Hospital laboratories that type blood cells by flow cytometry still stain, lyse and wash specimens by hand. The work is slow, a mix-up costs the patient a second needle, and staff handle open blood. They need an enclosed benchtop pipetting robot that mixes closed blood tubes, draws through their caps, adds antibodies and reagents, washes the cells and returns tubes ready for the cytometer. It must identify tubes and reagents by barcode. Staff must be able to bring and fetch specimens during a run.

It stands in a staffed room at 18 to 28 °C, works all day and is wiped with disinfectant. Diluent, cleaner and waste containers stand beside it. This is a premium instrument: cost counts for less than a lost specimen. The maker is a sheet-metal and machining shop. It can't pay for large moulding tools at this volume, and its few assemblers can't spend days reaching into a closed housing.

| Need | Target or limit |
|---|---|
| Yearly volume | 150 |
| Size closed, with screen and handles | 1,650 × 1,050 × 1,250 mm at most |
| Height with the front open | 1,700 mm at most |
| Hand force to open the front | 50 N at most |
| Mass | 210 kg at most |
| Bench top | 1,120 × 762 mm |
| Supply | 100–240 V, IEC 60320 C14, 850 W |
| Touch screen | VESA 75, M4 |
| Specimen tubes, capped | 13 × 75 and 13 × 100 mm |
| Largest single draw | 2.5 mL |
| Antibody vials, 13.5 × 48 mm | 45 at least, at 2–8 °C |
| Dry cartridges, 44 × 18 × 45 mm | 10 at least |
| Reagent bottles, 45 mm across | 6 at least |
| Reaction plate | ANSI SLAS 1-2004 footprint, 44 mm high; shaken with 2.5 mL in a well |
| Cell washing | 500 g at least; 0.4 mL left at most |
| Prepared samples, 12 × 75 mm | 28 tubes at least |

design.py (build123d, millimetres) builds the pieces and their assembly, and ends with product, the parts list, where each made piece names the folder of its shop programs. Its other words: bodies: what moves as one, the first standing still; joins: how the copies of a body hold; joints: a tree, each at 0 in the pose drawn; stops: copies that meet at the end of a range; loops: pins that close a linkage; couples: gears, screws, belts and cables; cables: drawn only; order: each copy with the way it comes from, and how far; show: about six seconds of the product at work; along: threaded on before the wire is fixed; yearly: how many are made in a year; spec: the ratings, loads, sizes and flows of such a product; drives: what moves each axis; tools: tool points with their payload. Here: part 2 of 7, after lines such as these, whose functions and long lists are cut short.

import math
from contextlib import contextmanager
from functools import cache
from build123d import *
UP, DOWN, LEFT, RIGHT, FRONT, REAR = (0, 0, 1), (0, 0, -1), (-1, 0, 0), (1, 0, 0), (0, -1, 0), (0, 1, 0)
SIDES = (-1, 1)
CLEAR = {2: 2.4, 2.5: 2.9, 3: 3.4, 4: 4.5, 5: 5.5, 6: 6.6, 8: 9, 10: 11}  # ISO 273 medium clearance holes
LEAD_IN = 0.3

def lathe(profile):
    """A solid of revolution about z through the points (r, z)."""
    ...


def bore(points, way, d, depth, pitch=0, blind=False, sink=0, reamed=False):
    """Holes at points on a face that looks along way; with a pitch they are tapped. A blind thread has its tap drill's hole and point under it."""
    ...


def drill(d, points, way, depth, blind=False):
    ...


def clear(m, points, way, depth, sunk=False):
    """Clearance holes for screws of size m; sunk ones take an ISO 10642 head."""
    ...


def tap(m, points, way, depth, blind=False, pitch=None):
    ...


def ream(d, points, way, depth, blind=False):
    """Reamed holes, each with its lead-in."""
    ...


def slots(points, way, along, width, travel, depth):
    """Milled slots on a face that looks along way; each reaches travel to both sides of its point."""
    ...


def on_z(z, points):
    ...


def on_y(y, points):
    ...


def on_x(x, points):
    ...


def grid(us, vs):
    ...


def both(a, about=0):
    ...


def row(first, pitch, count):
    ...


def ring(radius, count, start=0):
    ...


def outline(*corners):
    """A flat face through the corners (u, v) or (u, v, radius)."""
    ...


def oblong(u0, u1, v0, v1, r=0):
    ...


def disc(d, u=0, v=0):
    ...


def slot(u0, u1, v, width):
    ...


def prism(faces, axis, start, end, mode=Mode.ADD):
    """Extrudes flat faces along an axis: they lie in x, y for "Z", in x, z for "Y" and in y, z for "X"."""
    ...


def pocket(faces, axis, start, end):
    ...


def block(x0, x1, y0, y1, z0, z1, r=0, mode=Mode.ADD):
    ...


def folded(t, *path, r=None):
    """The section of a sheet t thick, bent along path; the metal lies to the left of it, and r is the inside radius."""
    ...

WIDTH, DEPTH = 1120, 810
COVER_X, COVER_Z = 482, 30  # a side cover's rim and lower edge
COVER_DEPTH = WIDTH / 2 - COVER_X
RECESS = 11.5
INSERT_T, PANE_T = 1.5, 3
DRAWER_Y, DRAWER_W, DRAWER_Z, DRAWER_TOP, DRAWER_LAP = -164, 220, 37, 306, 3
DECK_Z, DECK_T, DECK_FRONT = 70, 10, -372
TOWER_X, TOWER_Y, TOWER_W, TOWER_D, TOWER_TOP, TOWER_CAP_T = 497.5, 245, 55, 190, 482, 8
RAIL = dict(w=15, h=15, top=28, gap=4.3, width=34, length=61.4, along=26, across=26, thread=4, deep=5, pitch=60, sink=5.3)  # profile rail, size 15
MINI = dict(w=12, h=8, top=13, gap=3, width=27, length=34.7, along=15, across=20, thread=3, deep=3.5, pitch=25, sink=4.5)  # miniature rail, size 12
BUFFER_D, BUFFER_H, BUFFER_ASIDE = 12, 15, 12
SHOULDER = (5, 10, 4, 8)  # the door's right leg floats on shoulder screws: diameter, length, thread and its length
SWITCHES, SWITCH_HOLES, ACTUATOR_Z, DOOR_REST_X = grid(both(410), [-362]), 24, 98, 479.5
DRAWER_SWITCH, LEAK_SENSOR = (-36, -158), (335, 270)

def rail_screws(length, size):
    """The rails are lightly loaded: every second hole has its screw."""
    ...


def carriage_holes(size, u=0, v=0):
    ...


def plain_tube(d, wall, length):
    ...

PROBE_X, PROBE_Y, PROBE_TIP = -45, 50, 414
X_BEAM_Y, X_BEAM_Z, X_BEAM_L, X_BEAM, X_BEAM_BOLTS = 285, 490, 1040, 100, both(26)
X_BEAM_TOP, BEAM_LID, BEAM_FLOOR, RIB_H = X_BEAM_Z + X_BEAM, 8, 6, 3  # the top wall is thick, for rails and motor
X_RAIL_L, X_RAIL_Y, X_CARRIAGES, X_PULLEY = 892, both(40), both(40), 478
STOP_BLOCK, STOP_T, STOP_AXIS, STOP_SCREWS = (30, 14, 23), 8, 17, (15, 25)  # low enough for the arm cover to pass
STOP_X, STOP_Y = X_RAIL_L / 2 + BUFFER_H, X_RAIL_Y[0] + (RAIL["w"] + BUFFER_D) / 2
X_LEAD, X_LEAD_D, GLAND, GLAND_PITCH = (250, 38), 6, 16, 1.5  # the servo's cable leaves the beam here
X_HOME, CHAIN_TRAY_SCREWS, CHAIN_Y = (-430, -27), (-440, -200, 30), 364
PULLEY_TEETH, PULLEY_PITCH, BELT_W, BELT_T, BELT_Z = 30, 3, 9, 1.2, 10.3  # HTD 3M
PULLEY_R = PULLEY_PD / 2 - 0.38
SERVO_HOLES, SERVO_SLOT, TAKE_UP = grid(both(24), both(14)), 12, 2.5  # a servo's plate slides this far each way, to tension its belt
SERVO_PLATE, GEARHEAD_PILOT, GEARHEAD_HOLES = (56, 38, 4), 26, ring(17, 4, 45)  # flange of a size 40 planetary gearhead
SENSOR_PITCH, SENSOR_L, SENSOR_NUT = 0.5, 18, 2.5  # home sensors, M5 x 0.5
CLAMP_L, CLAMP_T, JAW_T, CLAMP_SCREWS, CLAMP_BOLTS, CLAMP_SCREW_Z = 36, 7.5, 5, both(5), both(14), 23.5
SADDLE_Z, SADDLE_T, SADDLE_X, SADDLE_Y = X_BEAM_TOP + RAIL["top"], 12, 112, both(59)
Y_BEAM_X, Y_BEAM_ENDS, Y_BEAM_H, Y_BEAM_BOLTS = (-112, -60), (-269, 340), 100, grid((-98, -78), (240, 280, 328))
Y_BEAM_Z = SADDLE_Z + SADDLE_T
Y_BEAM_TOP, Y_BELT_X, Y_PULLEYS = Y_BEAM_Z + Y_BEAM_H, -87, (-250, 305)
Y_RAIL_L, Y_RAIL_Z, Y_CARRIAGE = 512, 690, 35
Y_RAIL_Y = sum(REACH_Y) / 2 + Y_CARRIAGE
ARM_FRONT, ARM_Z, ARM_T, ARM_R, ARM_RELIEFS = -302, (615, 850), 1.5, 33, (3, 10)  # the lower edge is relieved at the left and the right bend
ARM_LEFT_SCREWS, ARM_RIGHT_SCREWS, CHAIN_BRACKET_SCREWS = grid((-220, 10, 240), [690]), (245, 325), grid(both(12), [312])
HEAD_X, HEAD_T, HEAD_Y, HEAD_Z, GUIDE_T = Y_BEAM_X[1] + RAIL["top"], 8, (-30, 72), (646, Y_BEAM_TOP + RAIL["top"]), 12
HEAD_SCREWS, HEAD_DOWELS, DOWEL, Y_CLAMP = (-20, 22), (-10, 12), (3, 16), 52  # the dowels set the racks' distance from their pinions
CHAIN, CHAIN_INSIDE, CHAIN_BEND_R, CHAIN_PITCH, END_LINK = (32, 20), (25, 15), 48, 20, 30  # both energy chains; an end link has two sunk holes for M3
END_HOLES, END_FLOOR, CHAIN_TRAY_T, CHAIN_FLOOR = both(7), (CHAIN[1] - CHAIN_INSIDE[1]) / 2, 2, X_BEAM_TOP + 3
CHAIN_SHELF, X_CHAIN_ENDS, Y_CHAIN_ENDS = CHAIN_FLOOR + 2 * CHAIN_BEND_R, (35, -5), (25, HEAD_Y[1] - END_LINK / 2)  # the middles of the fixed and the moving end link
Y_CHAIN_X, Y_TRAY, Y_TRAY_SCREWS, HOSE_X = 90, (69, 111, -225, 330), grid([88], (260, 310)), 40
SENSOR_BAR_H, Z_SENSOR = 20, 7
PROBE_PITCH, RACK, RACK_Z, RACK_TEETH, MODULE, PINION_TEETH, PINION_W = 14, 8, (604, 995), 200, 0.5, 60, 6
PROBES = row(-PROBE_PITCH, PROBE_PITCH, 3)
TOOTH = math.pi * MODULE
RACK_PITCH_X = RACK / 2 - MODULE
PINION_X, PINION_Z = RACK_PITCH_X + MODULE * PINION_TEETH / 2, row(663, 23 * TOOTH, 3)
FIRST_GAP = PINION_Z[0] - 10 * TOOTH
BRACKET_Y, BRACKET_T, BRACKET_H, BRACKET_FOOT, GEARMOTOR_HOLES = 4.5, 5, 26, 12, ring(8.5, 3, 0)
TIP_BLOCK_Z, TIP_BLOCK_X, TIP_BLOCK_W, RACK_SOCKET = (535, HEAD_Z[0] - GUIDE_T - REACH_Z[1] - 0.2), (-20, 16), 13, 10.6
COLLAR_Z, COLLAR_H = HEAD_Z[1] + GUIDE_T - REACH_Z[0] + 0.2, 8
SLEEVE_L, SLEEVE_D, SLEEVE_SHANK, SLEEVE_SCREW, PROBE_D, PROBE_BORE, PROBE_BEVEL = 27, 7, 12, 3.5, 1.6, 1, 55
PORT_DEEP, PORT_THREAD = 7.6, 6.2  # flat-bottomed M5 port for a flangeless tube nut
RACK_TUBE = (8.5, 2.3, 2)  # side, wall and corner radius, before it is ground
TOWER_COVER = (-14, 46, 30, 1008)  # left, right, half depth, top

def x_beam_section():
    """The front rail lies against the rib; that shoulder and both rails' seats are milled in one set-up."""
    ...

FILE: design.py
def make_x_beam():
    with BuildPart() as beam:
        prism(x_beam_section(), "X", *both(X_BEAM_L / 2))
        pocket(slot(X_PULLEY - TAKE_UP, X_BEAM_L, 0, SERVO_SLOT), "Z", X_BEAM - BEAM_LID, X_BEAM)  # the motor slides in from the end
        tap(4, on_z(X_BEAM, grid(rail_screws(X_RAIL_L, RAIL), X_RAIL_Y) + [(s * (STOP_X + u), STOP_Y) for s in SIDES for u in STOP_SCREWS]), UP, BEAM_LID)
        tap(5, on_z(X_BEAM, [X_HOME]), UP, BEAM_LID, pitch=SENSOR_PITCH)
        tap(6, [(-X_PULLEY, 0, X_BEAM)], UP, BEAM_LID)
        slots(on_z(X_BEAM, [(X_PULLEY + u, v) for u, v in SERVO_HOLES]), UP, RIGHT, CLEAR[4], TAKE_UP, BEAM_LID)
        drill(11, on_z(X_BEAM, grid(both(TOWER_X), X_BEAM_BOLTS)), UP, BEAM_LID)  # for the driver
        clear(6, on_z(0, grid(both(TOWER_X), X_BEAM_BOLTS)), DOWN, BEAM_FLOOR)
        tap(GLAND, on_y(X_BEAM / 2, [X_LEAD]), REAR, 5, pitch=GLAND_PITCH)
        tap(4, on_y(X_BEAM / 2, grid(CHAIN_TRAY_SCREWS, [X_BEAM - 22])), REAR, 5)
    return beam.part


def make_stop_block():
    """Holds a buffer end on to the arm's carriage; the buffer's seat lies on x = 0."""
    (length, width, high), t = STOP_BLOCK, STOP_T
    with BuildPart() as stop:
        prism(outline((0, 0), (length, 0), (length, t), (t, t, 3.3), (t, high), (0, high)), "Y", *both(width / 2))
        tap(4, [(0, 0, STOP_AXIS)], LEFT, t)
        clear(4, on_z(t, grid(STOP_SCREWS, [0])), UP, t)
    return stop.part


def make_chain_tray():
    """y counts from the X beam's back, and z from its top."""
    t, floor, middle = CHAIN_TRAY_T, CHAIN_FLOOR - X_BEAM_TOP, CHAIN_Y - X_BEAM_Y - X_BEAM / 2
    rim = middle + CHAIN[0] / 2 + 2
    with BuildPart() as tray:
        prism(folded(t, (rim, 17), (rim, floor), (0, floor), (0, -32)), "X", -490, 60)
        clear(4, on_y(t, grid(CHAIN_TRAY_SCREWS, [-22])), REAR, t)
        tap(3, on_z(floor, [(X_CHAIN_ENDS[0] + u, middle) for u in END_HOLES]), UP, t)
    return tray.part


def make_servo_plate():
    """Carries a gearhead under a beam's top wall."""
    length, width, t = SERVO_PLATE
    with BuildPart() as plate:
        block(*both(length / 2), *both(width / 2), 0, t, 2)
        drill(GEARHEAD_PILOT + 0.2, [(0, 0, t)], UP, t)
        clear(4, on_z(t, GEARHEAD_HOLES), UP, t, sunk=True)
        tap(4, on_z(t, SERVO_HOLES), UP, t)
    return plate.part


def make_belt_clamp():
    """Lies against the belt's back, with its face on y = 0; z counts from the beam's top."""
    with BuildPart() as clamp:
        block(*both(CLAMP_L / 2), 0, CLAMP_T, math.floor(BELT_Z - 1), RAIL["top"])
        tap(3, on_y(0, grid(CLAMP_SCREWS, [CLAMP_SCREW_Z])), FRONT, CLAMP_T)
        tap(3, on_z(RAIL["top"], grid(CLAMP_BOLTS, [CLAMP_T / 2])), UP, 7, blind=True)
    return clamp.part


def make_belt_jaw():
    with BuildPart() as jaw:
        prism(outline((-JAW_T, BELT_Z - 1), (-BELT_T, BELT_Z - 1), (-BELT_T, BELT_Z + BELT_W + 1), (0, BELT_Z + BELT_W + 1), (0, RAIL["top"] - 0.5), (-JAW_T, RAIL["top"] - 0.5)), "X", *both(CLAMP_L / 2 + 1))
        slots(on_y(-BELT_T, grid(row(-5.5 * PULLEY_PITCH, PULLEY_PITCH, 12), [BELT_Z + BELT_W / 2 - 1.2])), REAR, UP, 2, BELT_W / 2 + 1.1, 1.3)
        clear(3, on_y(-JAW_T, grid(CLAMP_SCREWS, [CLAMP_SCREW_Z])), FRONT, JAW_T)
    return jaw.part


def make_saddle():
    """The plate on the four X carriages."""
    with BuildPart() as saddle:
        block(*both(SADDLE_X), *SADDLE_Y, 0, SADDLE_T, 3)
        clear(4, on_z(SADDLE_T, [p for u in X_CARRIAGES for v in X_RAIL_Y for p in carriage_holes(RAIL, u, v)]), UP, SADDLE_T, sunk=True)
        clear(3, on_z(SADDLE_T, grid(CLAMP_BOLTS, [PULLEY_R + BELT_T + CLAMP_T / 2])), UP, SADDLE_T, sunk=True)
        clear(5, on_z(0, [(x, y - X_BEAM_Y) for x, y in Y_BEAM_BOLTS]), DOWN, SADDLE_T, sunk=True)
        tap(4, on_z(SADDLE_T, [(x, y - X_BEAM_Y) for x, y in CHAIN_BRACKET_SCREWS + Y_TRAY_SCREWS]), UP, SADDLE_T)
        tap(4, on_x(SADDLE_X, [(y - X_BEAM_Y, SADDLE_T / 2) for y in ARM_RIGHT_SCREWS]), RIGHT, 10, blind=True)
    return saddle.part


def y_beam_section():
    x0, x1 = Y_BEAM_X
    return (oblong(x0, x1, 0, Y_BEAM_H, 1) - oblong(x0 + 4, x1 - 6, BEAM_FLOOR, Y_BEAM_H - BEAM_LID, 1)).face()


def make_y_beam():
    z = Y_RAIL_Z - Y_BEAM_Z
    with BuildPart() as beam:
        prism(y_beam_section(), "Y", *Y_BEAM_ENDS)
        pocket(slot(Y_PULLEYS[1] - TAKE_UP, DEPTH, -Y_BELT_X, SERVO_SLOT).rotate(Axis.Z, 90), "Z", Y_BEAM_H - BEAM_LID, Y_BEAM_H)
        tap(4, on_x(Y_BEAM_X[1], [(Y_RAIL_Y + u, z) for u in rail_screws(Y_RAIL_L, RAIL)] + grid(both(Y_RAIL_L / 2 + BUFFER_D / 2, Y_RAIL_Y), [z - BUFFER_ASIDE])), RIGHT, 6)
        tap(5, [(Y_BEAM_X[1], Y_RAIL_Y + Y_RAIL_L / 2 - 20, z + 13)], RIGHT, 6, pitch=SENSOR_PITCH)
        tap(6, [(Y_BELT_X, Y_PULLEYS[0], Y_BEAM_H)], UP, BEAM_LID)
        slots(on_z(Y_BEAM_H, [(Y_BELT_X + v, Y_PULLEYS[1] + u) for u, v in SERVO_HOLES]), UP, REAR, CLEAR[4], TAKE_UP, BEAM_LID)
        tap(5, on_z(0, Y_BEAM_BOLTS), DOWN, BEAM_FLOOR)
        tap(4, on_x(Y_BEAM_X[0], [(y, v - Y_BEAM_Z) for y, v in ARM_LEFT_SCREWS]), LEFT, 4)
    return beam.part


def make_arm_cover():
    x = SADDLE_X + ARM_T
    with BuildPart() as cover:
        prism(folded(ARM_T, (-x, Y_BEAM_ENDS[1]), (-x, ARM_FRONT), (x, ARM_FRONT), (x, Y_BEAM_ENDS[1]), r=ARM_R - ARM_T), "Z", *ARM_Z)
        for s, high in zip(SIDES, ARM_RELIEFS):
            start, low = x - ARM_R - 4, ARM_Z[0]
            pocket(outline((s * (start - high), low), (s * x, low), (s * x, low + high), (s * start, low + high)), "Y", ARM_FRONT, ARM_FRONT + ARM_R + 4)
        clear(4, on_x(-x, ARM_LEFT_SCREWS), LEFT, ARM_T)
        clear(4, on_x(x, grid(ARM_RIGHT_SCREWS, [SADDLE_Z + SADDLE_T / 2])), RIGHT, ARM_T)
    return cover.part


def make_chain_bracket():
    """On the saddle; its shelf carries the X chain's moving end."""
    t, shelf = CHAIN_TRAY_T, CHAIN_SHELF - Y_BEAM_Z
    with BuildPart() as bracket:
        prism(folded(t, (302, 0), (330, 0), (330, shelf - t), (CHAIN_Y + CHAIN[0] / 2, shelf - t)), "X", *both(20))
        clear(4, on_z(t, CHAIN_BRACKET_SCREWS), UP, t)
        tap(3, on_z(shelf, [(X_CHAIN_ENDS[1] + u, CHAIN_Y) for u in END_HOLES]), UP, t)
    return bracket.part


def make_y_chain_tray():
    left, right, front, rear = Y_TRAY
    with BuildPart() as tray:
        prism(folded(ARM_T, (left, 15), (left, 0), (right, 0), (right, 15)), "Y", front, rear)
        clear(4, on_z(ARM_T, Y_TRAY_SCREWS), UP, ARM_T)
        tap(3, on_z(ARM_T, [(Y_CHAIN_X, Y_CHAIN_ENDS[0] + u) for u in END_HOLES]), UP, ARM_T)
    return tray.part


BRACKET_SCREWS = [(y + BRACKET_Y + BRACKET_FOOT / 2, z + v) for y, z in zip(PROBES, PINION_Z) for v in both(8)]


def make_head_plate():
    with BuildPart() as plate:
        prism(oblong(*HEAD_Y, *HEAD_Z, 1), "X", 0, HEAD_T)
        clear(4, on_x(HEAD_T, carriage_holes(RAIL, Y_CARRIAGE, Y_RAIL_Z)), RIGHT, HEAD_T)
        clear(3, on_x(0, BRACKET_SCREWS), LEFT, HEAD_T, sunk=True)
        tap(4, on_z(HEAD_Z[0], grid([HEAD_T / 2], HEAD_SCREWS)), DOWN, 10, blind=True)
        tap(4, on_z(HEAD_Z[1], grid([HEAD_T / 2], HEAD_SCREWS)), UP, 9, blind=True)
        for z, way in zip(HEAD_Z, (DOWN, UP)):
            ream(DOWEL[0] - 0.01, on_z(z, grid([HEAD_T / 2], HEAD_DOWELS)), way, DOWEL[1] / 2 + 1, blind=True)
    return plate.part


def rack_ways():
    return [oblong(*both(RACK / 2 + 0.05), *both(RACK / 2 + 0.05, y), 1.05) for y in PROBES]


def make_lower_guide():
    with BuildPart() as guide:
        block(HEAD_X, 14, *both(28), 0, GUIDE_T, 2)
        pocket(rack_ways(), "Z", 0, GUIDE_T)
        clear(4, on_z(0, grid([HEAD_X + HEAD_T / 2], HEAD_SCREWS)), DOWN, GUIDE_T)
        ream(DOWEL[0] + 0.01, on_z(GUIDE_T, grid([HEAD_X + HEAD_T / 2], HEAD_DOWELS)), UP, GUIDE_T)
    return guide.part


def make_sensor_bar():
    """Under the lower guide; each of its sensors sees a raised tip block."""
    with BuildPart() as bar:
        block(0, HEAD_T, *both(28), 0, SENSOR_BAR_H)
        clear(4, on_z(0, grid([HEAD_T / 2], HEAD_SCREWS)), DOWN, SENSOR_BAR_H)
        tap(5, on_x(HEAD_T, grid(PROBES, [Z_SENSOR])), RIGHT, HEAD_T, pitch=SENSOR_PITCH)
    return bar.part


def make_upper_guide():
    """It also reaches over to the Y belt and to the Y chain's moving end, and holds the hoses' lower ends."""
    reach, right, arm, link = Y_BELT_X + PULLEY_R + BELT_T, TOWER_COVER[1], Y_CHAIN_X + CHAIN[0] / 2, HEAD_Y[1] - END_LINK
    with BuildPart() as guide:
        prism(outline((HEAD_X - 4, -32, 3), (right, -32, 3), (right, link, 8), (arm, link, 3), (arm, HEAD_Y[1], 3), (reach - 1, HEAD_Y[1], 3), (reach - 1, 30, 3), (HEAD_X - 4, 10, 8)), "Z", 0, GUIDE_T)
        pocket(rack_ways(), "Z", 0, GUIDE_T)
        clear(4, on_z(GUIDE_T, grid([HEAD_X + HEAD_T / 2], HEAD_SCREWS)), UP, GUIDE_T)
        clear(3, on_z(GUIDE_T, [(reach + CLAMP_T / 2, Y_CLAMP + u) for u in CLAMP_BOLTS]), UP, GUIDE_T, sunk=True)
        drill(4, on_z(GUIDE_T, grid([HOSE_X], PROBES)), UP, GUIDE_T)
        tap(3, on_z(0, [(Y_CHAIN_X, Y_CHAIN_ENDS[1] + u) for u in END_HOLES]), DOWN, GUIDE_T)
        ream(DOWEL[0] + 0.01, on_z(0, grid([HEAD_X + HEAD_T / 2], HEAD_DOWELS)), DOWN, GUIDE_T)
    return guide.part


def make_tower_cover():
    left, right, half, top = TOWER_COVER
    t, high = ARM_T, top - HEAD_Z[1] - GUIDE_T
    with BuildPart() as cover:
        prism(folded(t, (left, half), (left, -half), (right, -half), (right, half)), "Z", 2 * t, high)
        prism(folded(t, (HEAD_X - 3, 0), (left + t, 0), (left + t, 20)), "Y", -half + 2 * t + 1, half)
        clear(4, on_z(t, grid([HEAD_X + HEAD_T / 2], HEAD_SCREWS)), UP, t)
    return cover.part


def make_motor_bracket():
    """Carries one Z motor, whose axis is y; it passes between two racks."""
    foot = HEAD_X + HEAD_T - PINION_X
    with BuildPart() as bracket:
        prism(outline((foot, 0), (13, 0), (13, BRACKET_T), (foot + 14, BRACKET_T, 4.5), (foot + 14, BRACKET_FOOT), (foot, BRACKET_FOOT)), "Z", *both(BRACKET_H / 2))
        drill(10.1, [(0, 0, 0)], FRONT, BRACKET_T)
        clear(2, on_y(0, GEARMOTOR_HOLES), FRONT, BRACKET_T, sunk=True)
        tap(3, on_x(foot, grid([BRACKET_FOOT / 2], both(8))), LEFT, 9, blind=True)
    return bracket.part


def make_rack():
    """A square tube, ground on its four sides: the probe's hose runs inside."""
    slope = math.tan(math.radians(20))
    half = lambda x: TOOTH / 4 + 0.02 + (x - RACK_PITCH_X) * slope
    root, out = RACK_PITCH_X - 1.25 * MODULE, RACK / 2 + 0.1
    (side, wall, corner), square = RACK_TUBE, lambda a, r=0: oblong(*both(a / 2), *both(a / 2), r)
    with BuildPart() as rack:
        prism((square(side, corner) & square(RACK)) - square(side - 2 * wall), "Z", 0, RACK_Z[1] - RACK_Z[0])
        pocket([outline((root, z - half(root)), (out, z - half(out)), (out, z + half(out)), (root, z + half(root))) for z in row(FIRST_GAP - RACK_Z[0], TOOTH, RACK_TEETH)], "Y", -RACK, RACK)
    return rack.part


PINION_HUB, PINION_L, PINION_BORE = 14, 13, 4.01


def pinion_profile():
    tip = MODULE * (PINION_TEETH / 2 + 1)
    return [(PINION_BORE / 2, 0), (tip, 0), (tip, PINION_W), (PINION_HUB / 2, PINION_W), (PINION_HUB / 2, PINION_L - 0.4), (PINION_HUB / 2 - 0.4, PINION_L), (PINION_BORE / 2, PINION_L)]


def make_pinion():
    pitch_r, angle = MODULE * PINION_TEETH / 2, math.radians(20)
    involute = lambda a: math.tan(a) - a
    half = lambda r: (TOOTH / 2 - 0.04) / 2 / pitch_r + involute(angle) - involute(math.acos(pitch_r * math.cos(angle) / r))
    radii = (pitch_r - 1.25 * MODULE, pitch_r, pitch_r + MODULE)
    flank = lambda k, s: [(r * math.cos(2 * math.pi * k / PINION_TEETH + s * half(r)), r * math.sin(2 * math.pi * k / PINION_TEETH + s * half(r))) for r in radii[::-s]]
    with BuildPart() as pinion:
        with BuildSketch():
            with BuildLine():
                for k in range(PINION_TEETH):
                    rising, falling = flank(k, -1), flank(k, 1)
                    ThreePointArc(*rising)
                    Line(rising[-1], falling[0])
                    ThreePointArc(*falling)
                    Line(falling[-1], flank(k + 1, -1)[0])
            make_face()
        extrude(amount=PINION_L)
        add(lathe(pinion_profile()), mode=Mode.INTERSECT)
        tap(3, [(0, PINION_HUB / 2, PINION_L - 3.5)], REAR, PINION_HUB / 2 - 1)
    return pinion.part


def make_tip_block():
    """Between a rack and its probe. With the set screw eased, sleeve and tube nut come down out of it on the hose's slack, and are parted in the open."""
    high = TIP_BLOCK_Z[1] - TIP_BLOCK_Z[0]
    with BuildPart() as tip:
        prism(outline((TIP_BLOCK_X[0], 8), (-8, 8, 4.5), (-8, 0), (10, 0), (10, 26, 4.5), (TIP_BLOCK_X[1], 26), (TIP_BLOCK_X[1], high), (TIP_BLOCK_X[0], high)), "Y", *both(TIP_BLOCK_W / 2))
        drill(RACK_SOCKET, [(0, 0, high)], UP, TIP_BLOCK_Z[1] - RACK_Z[0], blind=True)
        drill(4, [(0, 0, high - 20)], UP, 30, blind=True)
        drill(4.2, [(0, 0, 0)], DOWN, high - 45, blind=True)
        drill(6, [(0, 0, 0)], DOWN, 2 * SLEEVE_SHANK, blind=True)
        drill(SLEEVE_D + 0.1, [(0, 0, 0)], DOWN, SLEEVE_SHANK, blind=True)
        tap(3, [(10, 0, SLEEVE_SCREW)], RIGHT, 8)
        tap(4, on_x(TIP_BLOCK_X[1], grid([0], (high - 6, high - 14))), RIGHT, TIP_BLOCK_X[1] - 4)
    return tip.part


def make_rack_collar():
    with BuildPart() as collar:
        block(-8, 12, *both(TIP_BLOCK_W / 2), 0, COLLAR_H)
        drill(RACK_SOCKET, [(0, 0, COLLAR_H)], UP, COLLAR_H)
        tap(4, [(12, 0, COLLAR_H / 2)], RIGHT, 8)
    return collar.part


def sleeve_profile():
    r = SLEEVE_D / 2
    return [(1.3, -SLEEVE_L), (2.2, 12 - SLEEVE_L), (r, 15 - SLEEVE_L), (r, SLEEVE_SHANK - LEAD_IN), (r - LEAD_IN, SLEEVE_SHANK)]


def make_probe_sleeve():
    r, thread, floor = PROBE_D / 2 + 0.025, SLEEVE_SHANK - PORT_THREAD, SLEEVE_SHANK - PORT_DEEP
    with BuildPart() as sleeve:
        add(lathe([(r, -SLEEVE_L), *sleeve_profile(), (2.5, SLEEVE_SHANK), (2.5, thread), (2.1, thread), (2.1, floor), (r, floor)]))
    return sleeve.part


PROBE_L = TIP_BLOCK_Z[0] + SLEEVE_SHANK - PORT_DEEP - PROBE_TIP


def hollow_needle(d, bore_d, length, bevel):
    """A tube from z = 0 up, with its lower end cut on the slant."""
    with BuildPart() as needle:
        prism(disc(d) - disc(bore_d), "Z", 0, length)
        split(bisect_by=Plane((0, 0, d / 2 * math.tan(math.radians(bevel))), z_dir=(-math.tan(math.radians(bevel)), 0, 1)))
    return needle.part


def make_probe():
    return hollow_needle(PROBE_D, PROBE_BORE, PROBE_L, PROBE_BEVEL)  # it pierces the vials' caps, and follows the needle through the tubes' caps


# ---------------------------------------------------------------- deck modules: sizes

PILLAR_D, PILLAR_STUD, PILLAR_PITCH, SHORT, MIDDLE, TALL = 16, 9.5, 1, 125, 162, 235  # stud M8 x 1, for 100 N at the top of the tall one
SHELF_Z = DECK_Z + SHORT
NEMA17, NEMA17_HOLES, NEMA17_PILOT = 42.3, grid(both(15.5), both(15.5)), 22  # NEMA 17 flange
BEARING = (10, 19, 5, 21, 1)  # F6800: bore, outside, width, flange and its thickness
BEARING_SEAT = BEARING[1] - 0.01  # M7; the flanges locate the rings
PIN_D, PIN_L = 5, 30  # ISO 8741 grooved pins, in drilled holes
HUB_D, HUB_T, HUB_FLAT, CLOCK_PIN, CLOCK_R = 76, 8, 13, (5, 20), 32  # a dowel far out clocks each carousel within 0.2 degrees, 0.4 at the outer vials

DRIVE_T, DRIVE_STEP, DRIVE_C, DRIVE_FEET, INDEX = 15, 10, 56.8, [(-34, 0), (26, -26), (26, 26)], (0, 19)
BIG_TEETH, SMALL_TEETH, GT2_W, HUB_TOP, SPINDLE_L, DRIVE_TAKE_UP = 80, 20, 6, 18, 34, 1  # GT2 belt, 220 long; the motor slides to tension it
COOLER_AT, PREP_AT, DRY_AT = (-45, 135), (-335, 130), [(62, -80), (172, 28)]
HUB_Z, DISC_T = SHELF_Z + DRIVE_T + HUB_TOP, 18
CAROUSEL_Z = HUB_Z + HUB_T
COOLER_D, COOLER_Z, COOLER_TOP, COOLER_R, COOLER_MOUTH, COOLER_BASE_T = 300, DECK_Z + MIDDLE, 395, 22, 250, 5
COOLER_FEET_R, COOLER_EARS, EAR_W = 160, row(30, 120, 3), 20
COOLER_FEET, PELTIER, HOT_GAP, WALL_FOAM_T = ring(COOLER_FEET_R, 3, COOLER_EARS[0]), (0, -82), 3, 17
PEEP_D, PEEP_Z, PEEP_ANGLE = 20, (316, 342), 150  # the vials' labels are read through a window for each deck
LINER_Z, LINER_T, FOAM_T, VIAL_DISC_Z = COOLER_Z + COOLER_BASE_T + 20, 1.5, 10, 285
VIAL_D, VIAL_H, VIAL_ROWS, VIAL_DEPTH = 13.5, 48, ((112, 43), (85, 10)), 14
UPPER_DECK, UPPER_DECK_W, AIR_WAY, SPOKES, SPOKE_W = 34, 20, (70, 102), 5, 16  # the inner row stands this much higher, with its labels over the outer row's caps
LID_D, LID_T, LID_REAR, LID_LIP, HINGE_Y, HINGE_HOLES = 262, 4, 126, (60, 157, 26), 129, grid(both(12), both(12))
LID_PINS, LID_PIN, LID_PIN_SEAT, PIN_BLOCK_Z, PIN_BLOCK_BACK = grid(both(52), [147.5]), (6, 80), 16, (-60, -20), 153.5  # the lid lifts off two upright pins; z counts from the cooler's top
PROBE_PLATE, PROBE_PLATE_Y = (42, 60, 10), -(VIAL_ROWS[0][0] + VIAL_ROWS[1][0]) / 2
LID_SWITCH, LID_MAGNET, LID_MAGNET_Z, HANDLES_Y = (6, 2.8, 20), (2, 6), -18, both(34)
PREP_D, BOTTLE_D, BOTTLES, ADAPTER_PINS = 210, 45, ring(76, 8, 22.5), ring(38, 4, 45)
DRY_D, CARTRIDGE, CARTRIDGE_R, CARTRIDGE_KEY = 140, (44, 18, 45), 42, 4.5  # one corner is cut, so that it goes in one way only

STAGE_W, STAGE_T, END_T, STAGE_H, STAGE_AXIS, NUT_BLOCK_H, LEAD, STAGE_SENSOR = 46, 8, 10, 55, 33, 24, 8, (12, 40)
STAGE_TOP = STAGE_T + MINI["top"] + NUT_BLOCK_H
STAGE_SLACK = 36  # the bar is this much longer than the stroke
PARK_SENSOR = (11, 60)  # the piercer finds home with its needle drawn back
FEED, CROSS_FEED, PIERCE = 300, 160, 110
LANE_OUT, LANE_IN, LANE_FRONT = 155, 315, -345
TRUCK_X, TRUCK_Y = (LANE_IN + LANE_OUT) / 2, -290
MAGNET_HEAD_H, MAGNETS, MAGNET_D, TRUCK_MAGNET_H, CASSETTE_MAGNET_H = 18, both(30), 12, 20, 2  # N42, 4.3 apart: the two pairs drag with 6.5 N, and their 15 N of pull rubs with 1.6 N on the PTFE coat
TRAY_T = 3
TRAY_Z = SHELF_Z + TRAY_T
TRAY_FEET = [(48, -325), (48, -200), (440, -290), (450, -170), (105, -135), (310, 80)]
ROCKER_Y, ROCKER_Z, CRADLE_X, CRADLE_W, CHEEK_T, CRADLE_T, ROCK = -140, 257, (138, 398), 36, 16, 2, 150
CRADLE_LIP, CRADLE_GAP, LEDGE_Z, LEDGE_SCREWS = 20, 26.5, (5.6, 62), grid(both(98), [33])
NEEDLE_X, NEEDLE_D, NEEDLE_L, NEEDLE_TAIL, PIERCER_REAR, RINSE_Y, RINSE_W, RINSE_DROP = sum(CRADLE_X) / 2, 2, 168, 20, 97, -69, 22, 16
NEEDLE_BORE, NEEDLE_BEVEL, RINSE_TOP, RINSE_SCREWS = 1.2, 60, 12, both(6)
UPRIGHT_T, UPRIGHT_SCREWS, DRIVE_UPRIGHT_SCREWS = 12, both(13), (-32, 22)
CASSETTE, TUBE_PITCH, TUBE_D, TUBE_FLOOR, SLEEVE_WALL, RECESS_H, GRIP_T = (118, 24, 62), 23, 13, 5, 2.9, 2.3, 4  # the type for 13 mm tubes; those for others share its foot
SLEEVE_BORE = TUBE_D + 0.4
ROOT_R, WEB_R = 1.2, 1.5  # half the wall, in the cassette's inside corners
SHUT_OFF, HOOK_GAP, HOOK_Z = 3, 2.1, (50, 59)  # the fin's edge under the hook leans so many degrees, for the mould's halves to shut beside it
FOOT_REAR, NOTCH_DEEP, DETENT_Y, DETENT_Z, DETENT_BALL = 16, 0.7, 13.5, 5.3, 3  # a ball plunger clicks into a notch of the foot at each tube
FOOT_RAMP, FOOT_RIM = (2.2, 0.6), 3.2  # the tray's edge sinks 0.5 at most under a coupled cassette; the ramps take the foot over that step with 4 N
LANE_KEY, KEY_X, KEY_ENDS, KEY_SCREWS, LANE_PITCH = (4, 3), TUBE_PITCH / 2, (-360, -215), row(-350, 62, 3), 29  # off centre: a cassette that is turned round doesn't sit down
LEDGE_T = (CRADLE_W - SLEEVE_BORE) / 2 - SLEEVE_WALL  # against it, the tubes stand on the rocker's axis
LEDGE_CHAMFER = 0.8  # clears the rounds at the root of the cassette's sleeves
HOOD_X, HOOD_Y, HOOD_TOP, HOOD_T, HOOD_LIP_Z, VISOR_TIP = (22, 345), (-350, -165), 400, 1.5, 335, (-376, 423)
HOOD_BACK_Z, HOOD_BACK_X, WING_Y, LEAD_NOTCH = 324, 122, -377, (-252, -238, 8)  # the hood's back comes down to the rocker's swing, and beside the rocker to the tray
GUARD_X, GUARD_T, GUARD_Y, GUARD_ROOF, GUARD_SCREWS = (HOOD_X[1] + 4, 393), 3, (-373, -207), HOOD_LIP_Z + 3, (-335, -225)  # the inner faces of the bay guard's upper and lower wall
GUARD_SCREW_Z, LANE_RAIL, RAIL_FEET = (TRAY_Z + 20, HOOD_TOP - 12), (10, 30), (-355, -245)
LANE_SENSORS, LANE_SENSOR_Z, SEAT_SENSOR = (LANE_FRONT + 4, LANE_FRONT + 4 * LANE_PITCH), 30, (10.6, 74)  # at the input lane's first place, the output lane's last, and the cradle's seat, over the cassette's top
WALL_T, WALL_X, DIVIDER_X, WALL_SCREWS, DIVIDER_SCREWS = 10, 27, 238, (-335, -195), (-335, -275)
LANE_GUIDE, LANE_GUIDE_T, POST_TIE = (*both(18, TRUCK_X), -357, -205), 8, (-344.5, 126)
HOOD_POST, SILL, SILL_SCREWS, SILL_STOP = (32, 66), (66, 252, -371, -361, 23), (90, 230), (382, 10, 360)  # the input lane's front stop: its end, height and screw
BUFFER_BOTTLE_AT, BUFFER_BOTTLE, HOLDER_SCREWS = (445, -247), (85, 120, 230), both(22)
BOTTLE_WAY = [[0, 0, 142], [-41, 0, 0], [0, -320, 0]]  # upright, over the bay guard and out between visor and ladder, under the raised door

COOLER_READER = [c + u for c, u in zip(COOLER_AT, ring(195, 1, PEEP_ANGLE)[0])]
READERS = [  # x, y, the way each looks and its pillar: at bottles, vials, cartridges (two), well plate and output carousel
    (-450, 20, 45, TALL), (*COOLER_READER, PEEP_ANGLE - 180, TALL), (-25, -60, -13, MIDDLE), (128, 116, -63, MIDDLE), (-120, -24, -90, MIDDLE), (-330, -24, -90, SHORT)]
TRAY_READER = (TRUCK_X, -220, 90)  # the tubes' labels pass it on their way to the rocker

WASH_TABLE, WASH_Z, PLATE_T = (165, 395, 125, 215), DECK_Z + TALL, 5
WASH_FEET = grid((175, 385), (134, 206))
WASHERS, WASHER_D, WASHER_H, WASHER_SCREWS, WASH_MOTOR_HOLES = [(285, 170), (351, 170)], 54, 46, ring(23.5, 3, -90), ring(14, 4, 45)
GUTTER, GUTTER_H, WEIR_H, GUTTER_FLOOR, BARB_L = (27, 30, 41), 10, 8, 4, 10  # bore, weir and outer wall
ROTOR_D, ROTOR_Z, FEED_HEAD_SCREWS, FEED_TUBE_AT = 26, (2, 35), grid([20.5], both(8)), (5, 0, 26)  # the tube stays 2 inside the spinning liquid and the lip
WASH_BLOCK_AT, WASH_BLOCK, WASH_BLOCK_SCREWS = (197, 170), (50, 56, 34), grid([-18], both(18))
WASH_OUTLET, SHORT_BARB, LONG_BARB = (12, 11), 4.5, 10  # a barb's thread in steel and in acetal
WELL_X, WELL_TUBE, WELL_SOCKETS, WASH_FOOT = -5, (6, 0.5, 94), (16, 10), (12, (-22, 30), 20)  # wells 108 deep, for the probes' 94
WELL_FLOOR = PLATE_T + WELL_SOCKETS[0] - WELL_TUBE[2]
WASH_FOOT_Z, GALLERY_Z = WELL_FLOOR + WELL_SOCKETS[1] - WASH_FOOT[2], 5

SHAKER_AT, ORBIT, BRIDGE, BRIDGE_FEET, GUIDE_PINS = (-100, -200), 1.5, (-178, -10, -310, -120), [(-168, -301), (-20, -301), (-20, -130)], grid([55], both(32))
WELL_PLATE, WELL_PITCH = (127.76, 85.48, 44), 13  # ANSI SLAS 1-2004; deep wells, in which 2.5 mL are shaken
WELLS = grid(row(-3.5 * WELL_PITCH, WELL_PITCH, 8), row(-2.5 * WELL_PITCH, WELL_PITCH, 6))
NEST_Z, NEST_SEAT, NEST_FLOOR, NEST_H = 218, 12, 16, 20
SHAKER_SENSOR, SHOE_T, SHOE_SCREWS = -30, SHOULDER[1] - 0.2, grid((46, 79), [0])
PAD_D, PAD_H, PADS = 8, NEST_Z - SHELF_Z - PLATE_T, grid(both(64), both(46))
BUMPER_D, BUMPER_H, BUMPER_BITE = 7, 8, 0.3
BUMPERS = grid(both((WELL_PLATE[0] + BUMPER_D) / 2 - BUMPER_BITE), [0]) + grid([0], both((WELL_PLATE[1] + BUMPER_D) / 2 - BUMPER_BITE))

SLIDE_L, SLIDE_H, SLIDE_T, SLIDE_Z, SLIDE_X, SLIDE_SPAN, DRAWER_TRAVEL = 500, 35, 12.7, 100, -288, 204, 480
SLIDE_SCREWS = (-200, 0, 200)
SLIDE_FEET = grid([SLIDE_X + u for u in both(170)], both(SLIDE_SPAN / 2 + 15, DRAWER_Y))
DRAWER_T, DRAWER_FLOOR, DRAWER_X = 3, 80, COVER_X + COVER_DEPTH - RECESS + PANE_T + INSERT_T
HANDLE_Y, HANDLE_Z, DRAWER_WALL_X, DRAWER_WALL_SCREWS = -243, (101, 196), -183, grid([-197], both(50))
OUTPUT_X, OUTPUT_SPACER, OUTPUT_D, OUTPUT_T, OUTPUT_TUBES, OUTPUT_CLOCK_R = -287, 55, 196, 30, ring(88, 32), 27  # its own pin circle turns other carousels away
OUTPUT_FEET, OUTPUT_DRIVE_Z = [(OUTPUT_X - u, -v) for u, v in DRIVE_FEET], DRAWER_T + OUTPUT_SPACER + DRIVE_T
DRAWER_LEAD_IN, DRAWER_LEAD_UP, DRAWER_ACTUATOR = (-428, 78), (-385, -60), (-56, DRAWER_SWITCH[1] - DRAWER_Y)
DRAWER_ACTUATOR_SCREWS = grid([DRAWER_ACTUATOR[0]], both(SWITCH_HOLES / 2, DRAWER_ACTUATOR[1]))
LATCH_AT, LATCH_HOLES, TONGUE_W = (-24, -200), 36, 14
LATCH_SCREWS = grid([LATCH_AT[0]], both(LATCH_HOLES / 2, LATCH_AT[1]))

PUMP_X, PUMP_Z, PUMP_STROKE, PUMP_HOLES = row(215, 46, 6), 408, 30, grid(both(15), (25, -118))
SYRINGE_PANEL, PANEL_TAB, SYRINGE_PANEL_SCREWS = (170, 464, 268, 456), (250, 406, 470), grid((179, 422), (275, 449)) + grid(row(266, 62, 3), [463])
MANIFOLD, MANIFOLD_HOLES = (100, 60, 30), 88
VALVE_AT, VALVE_SCREWS, VALVE_COVER_SCREWS = (90, 445), grid(both(MANIFOLD_HOLES / 2, 90), [445]), grid(both(68, 90), [445])
WASTE_AT, LOGIC_FUSES, USB_HUB = (160, 150), (-27, 168), (60, 165)
WASTE_SCREWS = grid(both(MANIFOLD_HOLES / 2, WASTE_AT[0]), [WASTE_AT[1]])
SOURCE_AT, SOURCE, SOURCE_HOLES = (335, 235), (60, 40, 30), 48  # before the feed pump's inlet
SOURCE_SCREWS = grid(both(SOURCE_HOLES / 2, SOURCE_AT[0]), [SOURCE_AT[1]])
SUPPLIES, COMPUTER, FUSES, RELAY, FLUID_PUMPS, UNIT_HOLES = [(-340, 415), (-340, 290)], (-340, 170), (-15, 410), (100, 380), [(290, 160), (380, 160)], (150, 50)
DRIVE_BOARD, DRIVE_BOARD_HOLES, DRIVE_BOARDS, BOARD_GAP = (150, 100), grid(both(70), both(45)), [(-130, 420), (-130, 300), (-130, 180), (40, 270)], 8
MOTOR_PLUGS, POWER_PLUG, BUS_PLUGS, OUTPUT_PLUG = grid(row(-44, 44, 3), [-42]), (52, 40), grid((-48, -26), [42]), (14, 42)
BOARD_POSTS = [(x + u, z + v) for x, z in DRIVE_BOARDS for u, v in DRIVE_BOARD_HOLES]
LARGE_UNIT_HOLES, SMALL_UNIT_HOLES = grid(both(UNIT_HOLES[0] / 2), both(UNIT_HOLES[1] / 2)), grid([0], both(UNIT_HOLES[1] / 2))
BAY_SCREWS = [(x + u, z + v) for x, z in (*SUPPLIES, COMPUTER) for u, v in LARGE_UNIT_HOLES] + [(x + u, z + v) for x, z in (FUSES, LOGIC_FUSES, USB_HUB, RELAY) for u, v in SMALL_UNIT_HOLES]
FLUID_PUMP_SCREWS = [(x + u, z + v) for x, z in FLUID_PUMPS for u, v in SMALL_UNIT_HOLES]


def stage_screws(stroke):
    return grid((14, stroke + STAGE_SLACK - 14), both(17))


def drive_feet(at):
    """A carousel's drive has its motor at the rear."""
    return [(at[0] - v, at[1] + u) for u, v in DRIVE_FEET]


FEED_REAR = LANE_FRONT + FEED + STAGE_SLACK / 2
TRUCK_FEET = [(TRUCK_X + v, FEED_REAR - u) for u, v in stage_screws(FEED)]
PILLARS = {
    "Short pillar": [p for at in (COOLER_AT, PREP_AT, *DRY_AT) for p in drive_feet(at)] + TRAY_FEET + BRIDGE_FEET,
    "Middle pillar": [(COOLER_AT[0] + u, COOLER_AT[1] + v) for u, v in COOLER_FEET],
    "Tall pillar": WASH_FEET,
}
PILLARS = {name: points + [r[:2] for r in READERS if r[3] == length] for (name, points), length in zip(PILLARS.items(), (SHORT, MIDDLE, TALL))}
PILLAR_FEET = [p for points in PILLARS.values() for p in points]


# ---------------------------------------------------------------- pillars and the belt drive that carousels and rocker share


def pillar_profile(length):
    r = PILLAR_D / 2
    return [(3.3, -PILLAR_STUD), (4, 0.7 - PILLAR_STUD), (4, -1.5), (3.3, -1.5), (3.3, 0), (r - 0.4, 0), (r, 0.4), (r, length - 0.4), (r - 0.4, length)]


def pillar(length):
    with BuildPart() as post:
        add(lathe([(0, -PILLAR_STUD), *pillar_profile(length), (0, length)]))
        tap(5, [(0, 0, length)], UP, 14, blind=True)
        drill(4, [(PILLAR_D / 2, 0, 30)], RIGHT, PILLAR_D)  # for the tommy bar
    return post.part


def make_short_pillar():
    return pillar(SHORT)


def make_middle_pillar():
    return pillar(MIDDLE)


def make_tall_pillar():
    return pillar(TALL)


def make_drive_body():
    """The spindle's axis is z, and the top lies on z = 0."""
    with BuildPart() as body:
        prism(outline((-42, -14, 6), (-10, -33, 10), (34, -33, 3), (42, -24, 7), (80, -24, 4), (80, 24, 4), (42, 24, 7), (34, 33, 3), (-10, 33, 10), (-42, 14, 6)), "Z", -DRIVE_T, 0)
        block(33, 90, -40, 40, -DRIVE_STEP, 0, mode=Mode.SUBTRACT)
        ream(BEARING_SEAT, [(0, 0, 0)], UP, DRIVE_T)
        pocket(slot(*both(DRIVE_TAKE_UP, DRIVE_C), 0, NEMA17_PILOT + 0.2), "Z", -DRIVE_T, 0)
        slots(on_z(-DRIVE_STEP, [(DRIVE_C + u, v) for u, v in NEMA17_HOLES]), UP, RIGHT, CLEAR[3], DRIVE_TAKE_UP, DRIVE_T - DRIVE_STEP)
        clear(5, on_z(0, DRIVE_FEET), UP, DRIVE_T)
        tap(5, on_z(0, [INDEX]), UP, DRIVE_T, pitch=SENSOR_PITCH)
    return body.part


RING_SPACER = (12.6, 1.25, DRIVE_T - 2 * (BEARING[2] - BEARING[4]))


def make_ring_spacer():
    return plain_tube(*RING_SPACER)


SPINDLE_FLAT, SPINDLE_HEAD = 4, -DRIVE_T - BEARING[4]


def spindle_profile(length):
    r = BEARING[0] / 2 - 0.005
    return [(5.6, SPINDLE_HEAD - 4), (6, SPINDLE_HEAD - 3.6), (6, SPINDLE_HEAD), (r, SPINDLE_HEAD), (r, length - 0.5), (r - 0.5, length)]


def spindle(length):
    with BuildPart() as shaft:
        add(lathe([(0, SPINDLE_HEAD - 4), *spindle_profile(length), (0, length)]))
        block(-10, 10, SPINDLE_FLAT, 10, 8, length, mode=Mode.SUBTRACT)
        tap(5, [(0, 0, length)], UP, 12, blind=True)
    return shaft.part


LONG_SPINDLE_L = SPINDLE_L + VIAL_DISC_Z - CAROUSEL_Z


def make_spindle():
    return spindle(SPINDLE_L)


def make_long_spindle():
    return spindle(LONG_SPINDLE_L)


def hub(pin_r):
    """Set-screwed to the spindle's flat; its dowel clocks the carousel."""
    r = HUB_D / 2
    with BuildPart() as plate:
        prism(disc(HUB_D) & oblong(-r, r, -r, HUB_FLAT), "Z", 0, HUB_T)
        ream(BEARING[0] + 0.01, [(0, 0, HUB_T)], UP, HUB_T)
        ream(CLOCK_PIN[0] - 0.01, [(0, -pin_r, HUB_T)], UP, HUB_T)
        tap(4, [(0, HUB_FLAT, HUB_T / 2)], REAR, HUB_FLAT - 3.5)
    return plate.part


def make_carousel_hub():
    return hub(CLOCK_R)


def hub_holes(high, pin_r=CLOCK_R):
    """What a carousel is centred and clocked by."""
    ream(BEARING[0] + 0.1, [(0, 0, 0)], DOWN, high)
    ream(CLOCK_PIN[0] + 0.1, [(0, -pin_r, 0)], DOWN, high)


# ---------------------------------------------------------------- reagent modules


def make_prep_table():
    with BuildPart() as table:
        prism(disc(PREP_D), "Z", 0, DISC_T)
        hub_holes(DISC_T)
        drill(PIN_D, on_z(DISC_T, ADAPTER_PINS), UP, DISC_T)
    return table.part


def make_prep_adapter():
    """Half a ring, for four bottles."""
    with BuildPart() as adapter:
        prism((disc(PREP_D) - disc(44)) & oblong(-PREP_D, PREP_D, 0.5, PREP_D), "Z", 0, 20)
        pocket([disc(BOTTLE_D + 0.6, *p) for p in BOTTLES[:4]], "Z", 0, 20)
        drill(PIN_D + 0.4, on_z(20, ADAPTER_PINS[:2]), UP, 20)
    return adapter.part


def cartridge_plan(grow=0):
    a, b, r = CARTRIDGE[0] / 2 + grow, CARTRIDGE[1] / 2 + grow, 3.3
    return outline((-a, -b, r), (a, -b, r), (a, b - CARTRIDGE_KEY, r), (a - CARTRIDGE_KEY, b, r), (-a, b, r))


def make_dry_carousel():
    with BuildPart() as carousel:
        prism(disc(DRY_D), "Z", 0, DISC_T)
        hub_holes(DISC_T)
        pocket([(Pos(CARTRIDGE_R) * cartridge_plan(0.2)).rotate(Axis.Z, a) for a in row(0, 60, 6)], "Z", 6, DISC_T)
    return carousel.part


OUTER_VIALS, INNER_VIALS = (ring(radius, count, -90) for radius, count in VIAL_ROWS)
FIRST_SPOKE = 180 / VIAL_ROWS[1][1] - 90
DECK_POSTS = ring(VIAL_ROWS[1][0], SPOKES, FIRST_SPOKE)
HANDLE_SCREWS = grid(both((HANDLE_Z[1] - HANDLE_Z[0]) / 2), HANDLES_Y)


def vial_pockets(places):
    pocket([disc(VIAL_D + 0.4, *p) for p in places], "Z", DISC_T - VIAL_DEPTH, DISC_T)


def make_vial_carousel():
    """The lower deck, for the outer row. The fan's air rises between the spokes that pass over it, and sinks between the others."""
    (inner, outer), half, pitch = AIR_WAY, SPOKE_W / 2, 360 / SPOKES
    with BuildPart() as carousel:
        with BuildSketch(mode=Mode.PRIVATE) as ways:
            add(disc(2 * outer) - disc(2 * inner))
            add([oblong(0, COOLER_MOUTH, -half, half).rotate(Axis.Z, a) for a in row(FIRST_SPOKE, pitch, SPOKES)], mode=Mode.SUBTRACT)
            fillet(ways.vertices(), 6)
        prism(disc(COOLER_MOUTH - 4), "Z", 0, DISC_T)
        extrude(ways.sketch, DISC_T, UP, mode=Mode.SUBTRACT)
        hub_holes(DISC_T)
        vial_pockets(OUTER_VIALS)
        clear(5, on_z(0, HANDLE_SCREWS), DOWN, DISC_T, sunk=True)
        tap(4, on_z(DISC_T, DECK_POSTS), UP, DISC_T)
    return carousel.part


def make_upper_deck():
    """A ring for the inner row, round the handles."""
    radius = VIAL_ROWS[1][0]
    with BuildPart() as deck:
        prism(disc(2 * radius + UPPER_DECK_W) - disc(2 * radius - UPPER_DECK_W), "Z", 0, DISC_T)
        vial_pockets(INNER_VIALS)
        clear(4, on_z(DISC_T, DECK_POSTS), UP, DISC_T)
    return deck.part


DECK_SPACER = (10, 2.5, UPPER_DECK - DISC_T)


def make_deck_spacer():
    return plain_tube(*DECK_SPACER)


def make_cold_sleeve():
    """Sets the carousel's height, and keeps the cold off the drive."""
    return plain_tube(20, 4.5, VIAL_DISC_Z - CAROUSEL_Z)


COLD_COLLAR, DRAIN_TUBE, DRAIN, STANDPIPE = (25, 1.5, 34), (4, 0.5, 40), (80, 0), (-48, -82)  # a second tube, set higher, takes the inner fan's lead


def make_cold_collar():
    """Stands up through the liner, so that condensate can't run down the spindle."""
    return plain_tube(*COLD_COLLAR)


def make_drain_tube():
    return plain_tube(*DRAIN_TUBE)


def peep(radius, base):
    """Places and way of the windows in a wall of that radius, which stands at the height base."""
    x, y = ring(1, 1, PEEP_ANGLE)[0]
    return [(radius * x, radius * y, z - base) for z in PEEP_Z], (x, y, 0)


PEEP_L = (COOLER_D - COOLER_MOUTH) / 2 + 1


def make_cooler_window():
    with BuildPart() as window:
        prism(disc(PEEP_D), "Z", 0, PEEP_L)
    return window.part


COLD_SCREWS, COLD_BLOCK, HOT_SINK = grid(both(12, PELTIER[0]), [PELTIER[1]]), 40, 70


def cold_window():
    return oblong(*both(COLD_BLOCK / 2 + 1, PELTIER[0]), *both(COLD_BLOCK / 2 + 1, PELTIER[1]), 2)


def make_cooler_base():
    r = COOLER_D / 2 - SHELL_T - 0.2
    with BuildPart() as base:
        prism([disc(2 * r) - disc(22) - cold_window(), *(slot(r - 20, COOLER_FEET_R, 0, EAR_W).rotate(Axis.Z, a) for a in COOLER_EARS)], "Z", 0, COOLER_BASE_T)
        clear(5, on_z(COOLER_BASE_T, COOLER_FEET), UP, COOLER_BASE_T, sunk=True)
        for point, way in shell_screws(r):
            tap(3, [point], way, 9, blind=True)
        drill(DRAIN_TUBE[0] + 0.2, on_z(COOLER_BASE_T, [DRAIN, STANDPIPE]), UP, COOLER_BASE_T)
        drill(4, on_z(COOLER_BASE_T, [LID_LEAD]), UP, COOLER_BASE_T)  # it grips the grommet
    return base.part


GASKET_T = HOT_GAP + 1


def make_peltier_gasket():
    """Keeps the hot sink off the base."""
    with BuildPart() as gasket:
        prism(oblong(*both(HOT_SINK / 2), *both(HOT_SINK / 2), 2) - oblong(*both(COLD_BLOCK / 2 + 0.5), *both(COLD_BLOCK / 2 + 0.5), 1), "Z", 0, GASKET_T)
    return gasket.part


def make_foam_floor():
    with BuildPart() as foam:
        prism(disc(COOLER_MOUTH + 2 * LINER_T) - disc(COLD_COLLAR[0]) - cold_window() - disc(10, *DRAIN) - disc(10, *STANDPIPE), "Z", 0, FOAM_T)
    return foam.part


def make_foam_wall():
    with BuildPart() as foam:
        prism(disc(COOLER_MOUTH + 3.5 + 2 * WALL_FOAM_T) - disc(COOLER_MOUTH + 3.5), "Z", 0, 145)
        drill(PEEP_D - 2, *peep((COOLER_MOUTH + 3.5) / 2 + WALL_FOAM_T, COOLER_Z + COOLER_BASE_T), WALL_FOAM_T + 1)  # it grips the windows
        drill(6, on_z(0, [LID_LEAD]), DOWN, 20, blind=True)
    return foam.part


LINER_H, LINER_R = COOLER_TOP - 4 - LINER_Z, 10


def make_cold_liner():
    r, t = COOLER_MOUTH / 2, LINER_T
    with BuildPart() as liner:
        revolve(Plane.XZ * folded(t, (COLD_COLLAR[0] / 2 + 0.1, 0), (r + t, 0), (r + t, LINER_H), r=LINER_R), Axis.Z)
        clear(4, on_z(t, COLD_SCREWS), UP, t)
        drill(DRAIN_TUBE[0] + 0.2, on_z(t, [DRAIN, STANDPIPE]), UP, t)
        drill(PEEP_D + 0.2, *peep(r + t, LINER_Z), t + 1)
    return liner.part


SHELL_T, SHELL_H, SHELL_SKIRT, HINGE_BRACKET_SCREWS = 3, COOLER_TOP - COOLER_Z, 3, (-30, -50)
LID_LEAD, LID_LEAD_RUN, EAR_NOTCH = (0, -143), SHELL_T + 1.6 - COOLER_D / 2, (EAR_W + 2, COOLER_BASE_T + 0.5)  # the lid switch's lead passes a grommet in the base, and runs up between foam and shell


def shell_screws(radius):
    """Places and ways of the three screws round the base's rim."""
    return [((radius * x, radius * y, COOLER_BASE_T / 2), (x, y, 0)) for x, y in ring(1, 3, COOLER_EARS[0] + 60)]


def make_cooler_shell():
    r = COOLER_D / 2
    with BuildPart() as shell:
        revolve(Plane.XZ * folded(SHELL_T, (r, -SHELL_SKIRT), (r, SHELL_H), (COOLER_MOUTH / 2, SHELL_H), r=COOLER_R - SHELL_T), Axis.Z)
        pocket([oblong(*both(10, r), *both(EAR_NOTCH[0] / 2)).rotate(Axis.Z, a) for a in COOLER_EARS], "Z", -SHELL_SKIRT, EAR_NOTCH[1])
        for point, way in shell_screws(r):
            clear(3, [point], way, SHELL_T + 0.5)
        tap(3, on_y(r, [(0, SHELL_H + v) for v in HINGE_BRACKET_SCREWS]), REAR, SHELL_T + 0.5)
        drill(PEEP_D + 0.2, *peep(r, COOLER_Z), SHELL_T + 1)
    return shell.part


def behind_cooler(gap):
    """The plan of a block that carries the lid's pins, and keeps that gap from the shell."""
    half = LID_PINS[1][0] + 7
    return oblong(-half, half, HINGE_Y + 13, PIN_BLOCK_BACK, 3) - disc(COOLER_D + 2 * gap)


def make_hinge_bracket():
    """Lies against the shell's back, and holds the two pins."""
    with BuildPart() as bracket:
        prism(behind_cooler(0), "Z", *PIN_BLOCK_Z)
        ream(LID_PIN[0] - 0.01, on_z(PIN_BLOCK_Z[1], LID_PINS), UP, LID_PIN_SEAT + 1, blind=True)
        clear(3, on_y(PIN_BLOCK_BACK, grid([0], HINGE_BRACKET_SCREWS)), REAR, PIN_BLOCK_BACK - COOLER_D / 2 + 0.1, sunk=True)
    return bracket.part


def make_hinge_carrier():
    """Slides down the pins on to the bracket. It comes off with the lid, and the loaded carousel then lifts out level, under the X beam."""
    half = LID_PINS[1][0] + 7
    with BuildPart() as carrier:
        prism(behind_cooler(0.5), "Z", PIN_BLOCK_Z[1], 0)
        block(-half, half, HINGE_Y + 4, PIN_BLOCK_BACK, 0, LID_T, 3)
        drill(LID_PIN[0] + 0.2, on_z(PIN_BLOCK_Z[1], LID_PINS), DOWN, LID_T - PIN_BLOCK_Z[1])
        tap(4, on_z(LID_T, [(u, HINGE_Y + v) for u, v in HINGE_HOLES if v > 0]), UP, LID_T)
    return carrier.part


PROBE_HOLES, PROBE_PLATE_SCREWS = [(0, -radius) for radius, _ in VIAL_ROWS], grid(both(14), [PROBE_PLATE_Y])


def make_cooler_lid():
    half, front, drop = LID_LIP
    with BuildPart() as lid:
        with BuildSketch() as top:
            add(disc(LID_D) & oblong(-LID_D, LID_D, -LID_D, LID_REAR))
            add(oblong(-half, half, 2 * LID_T - front, 0))
            fillet([v for v in top.vertices() if -front + 10 < v.Y < 0], 14)
        extrude(amount=LID_T)
        prism(folded(LID_T, (20 - front, LID_T), (-front, LID_T), (-front, LID_T - drop)), "X", -half, half)
        fillet(lid.edges().filter_by(Axis.Y).group_by(Axis.Z)[0], 12)
        pocket(slot(*both(12), 20 - front, 6), "Z", 0, LID_T)
        drill(12, on_z(LID_T, PROBE_HOLES), UP, LID_T)
        drill(3, on_z(LID_T, grid(both(48), [PROBE_PLATE_Y])), UP, LID_T)
        clear(3, on_z(LID_T, PROBE_PLATE_SCREWS), UP, LID_T)
        tap(4, on_z(LID_T, [(u, HINGE_Y + v) for u, v in HINGE_HOLES if v < 0]), UP, LID_T)
    return lid.part


def make_lid_foam():
    """Two of these plug the mouth, round the stripper."""
    with BuildPart() as foam:
        prism((disc(COOLER_MOUTH - 6) & oblong(-LID_D, LID_D, -LID_D, HINGE_Y - 18)) - oblong(*both(21), -COOLER_D, PROBE_PLATE_Y + 20, 7), "Z", 0, FOAM_T)
    return foam.part


def make_probe_plate():
    width, length, t = PROBE_PLATE
    with BuildPart() as plate:
        block(*both(width / 2), *both(length / 2), 0, t, 6)
        bore(on_z(t, [(x, y - PROBE_PLATE_Y) for x, y in PROBE_HOLES]), UP, 10, t, sink=15)
        clear(3, on_z(t, [(x, y - PROBE_PLATE_Y) for x, y in PROBE_PLATE_SCREWS]), UP, t, sunk=True)
    return plate.part


VIAL_TOP = VIAL_DISC_Z + DISC_T - VIAL_DEPTH + VIAL_H  # of the outer row
STRIPPER_H, STRIPPER_SOCKET = COOLER_TOP - VIAL_TOP - UPPER_DECK - 4, 16
STRIPPER_TUBE = (*WELL_TUBE[:2], UPPER_DECK + STRIPPER_SOCKET)


def make_vial_stripper():
    """Under the lid; a vial that clings to the probe is stopped after 4 mm. Hinge and lid's weight hold 9 N there."""
    with BuildPart() as stripper:
        block(*both(20), *both(19.5), -STRIPPER_H, 0, 6)
        drill(5, on_z(0, [(x, y - PROBE_PLATE_Y) for x, y in PROBE_HOLES]), UP, STRIPPER_H)
        ream(WELL_SOCKET, [(0, PROBE_HOLES[0][1] - PROBE_PLATE_Y, -STRIPPER_H)], DOWN, STRIPPER_SOCKET, blind=True)
        tap(3, on_z(0, [(x, y - PROBE_PLATE_Y) for x, y in PROBE_PLATE_SCREWS]), UP, 9, blind=True)
    return stripper.part


def make_stripper_tube():
    """Reaches down from the stripper to the outer row."""
    return plain_tube(*STRIPPER_TUBE)


# ---------------------------------------------------------------- lead screw stage, three times: along x from the motor plate's inner face


def stage_bar(stroke, feet):
    length = stroke + STAGE_SLACK
    with BuildPart() as bar:
        block(0, length, *both(STAGE_W / 2 if feet else math.ceil(MINI["length"]) / 2), 0, STAGE_T)
        tap(3, on_z(STAGE_T, [(length / 2 + u, 0) for u in rail_screws(length - 1, MINI)]), UP, STAGE_T)
        for x, way in ((0, LEFT), (length, RIGHT)):
            tap(4, on_x(x, grid(both(9), [STAGE_T / 2])), way, 10, blind=True)
        if feet:
            clear(3, on_z(STAGE_T, stage_screws(stroke)), UP, STAGE_T, sunk=True)
        else:
            clear(3, on_z(STAGE_T, [(length / 2 + v, u) for u, v in carriage_holes(MINI)]), UP, STAGE_T, sunk=True)
    return bar.part


def make_feed_bar():
    return stage_bar(FEED, True)


def make_cross_bar():
    return stage_bar(CROSS_FEED, False)


def make_piercer_bar():
    return stage_bar(PIERCE, True)
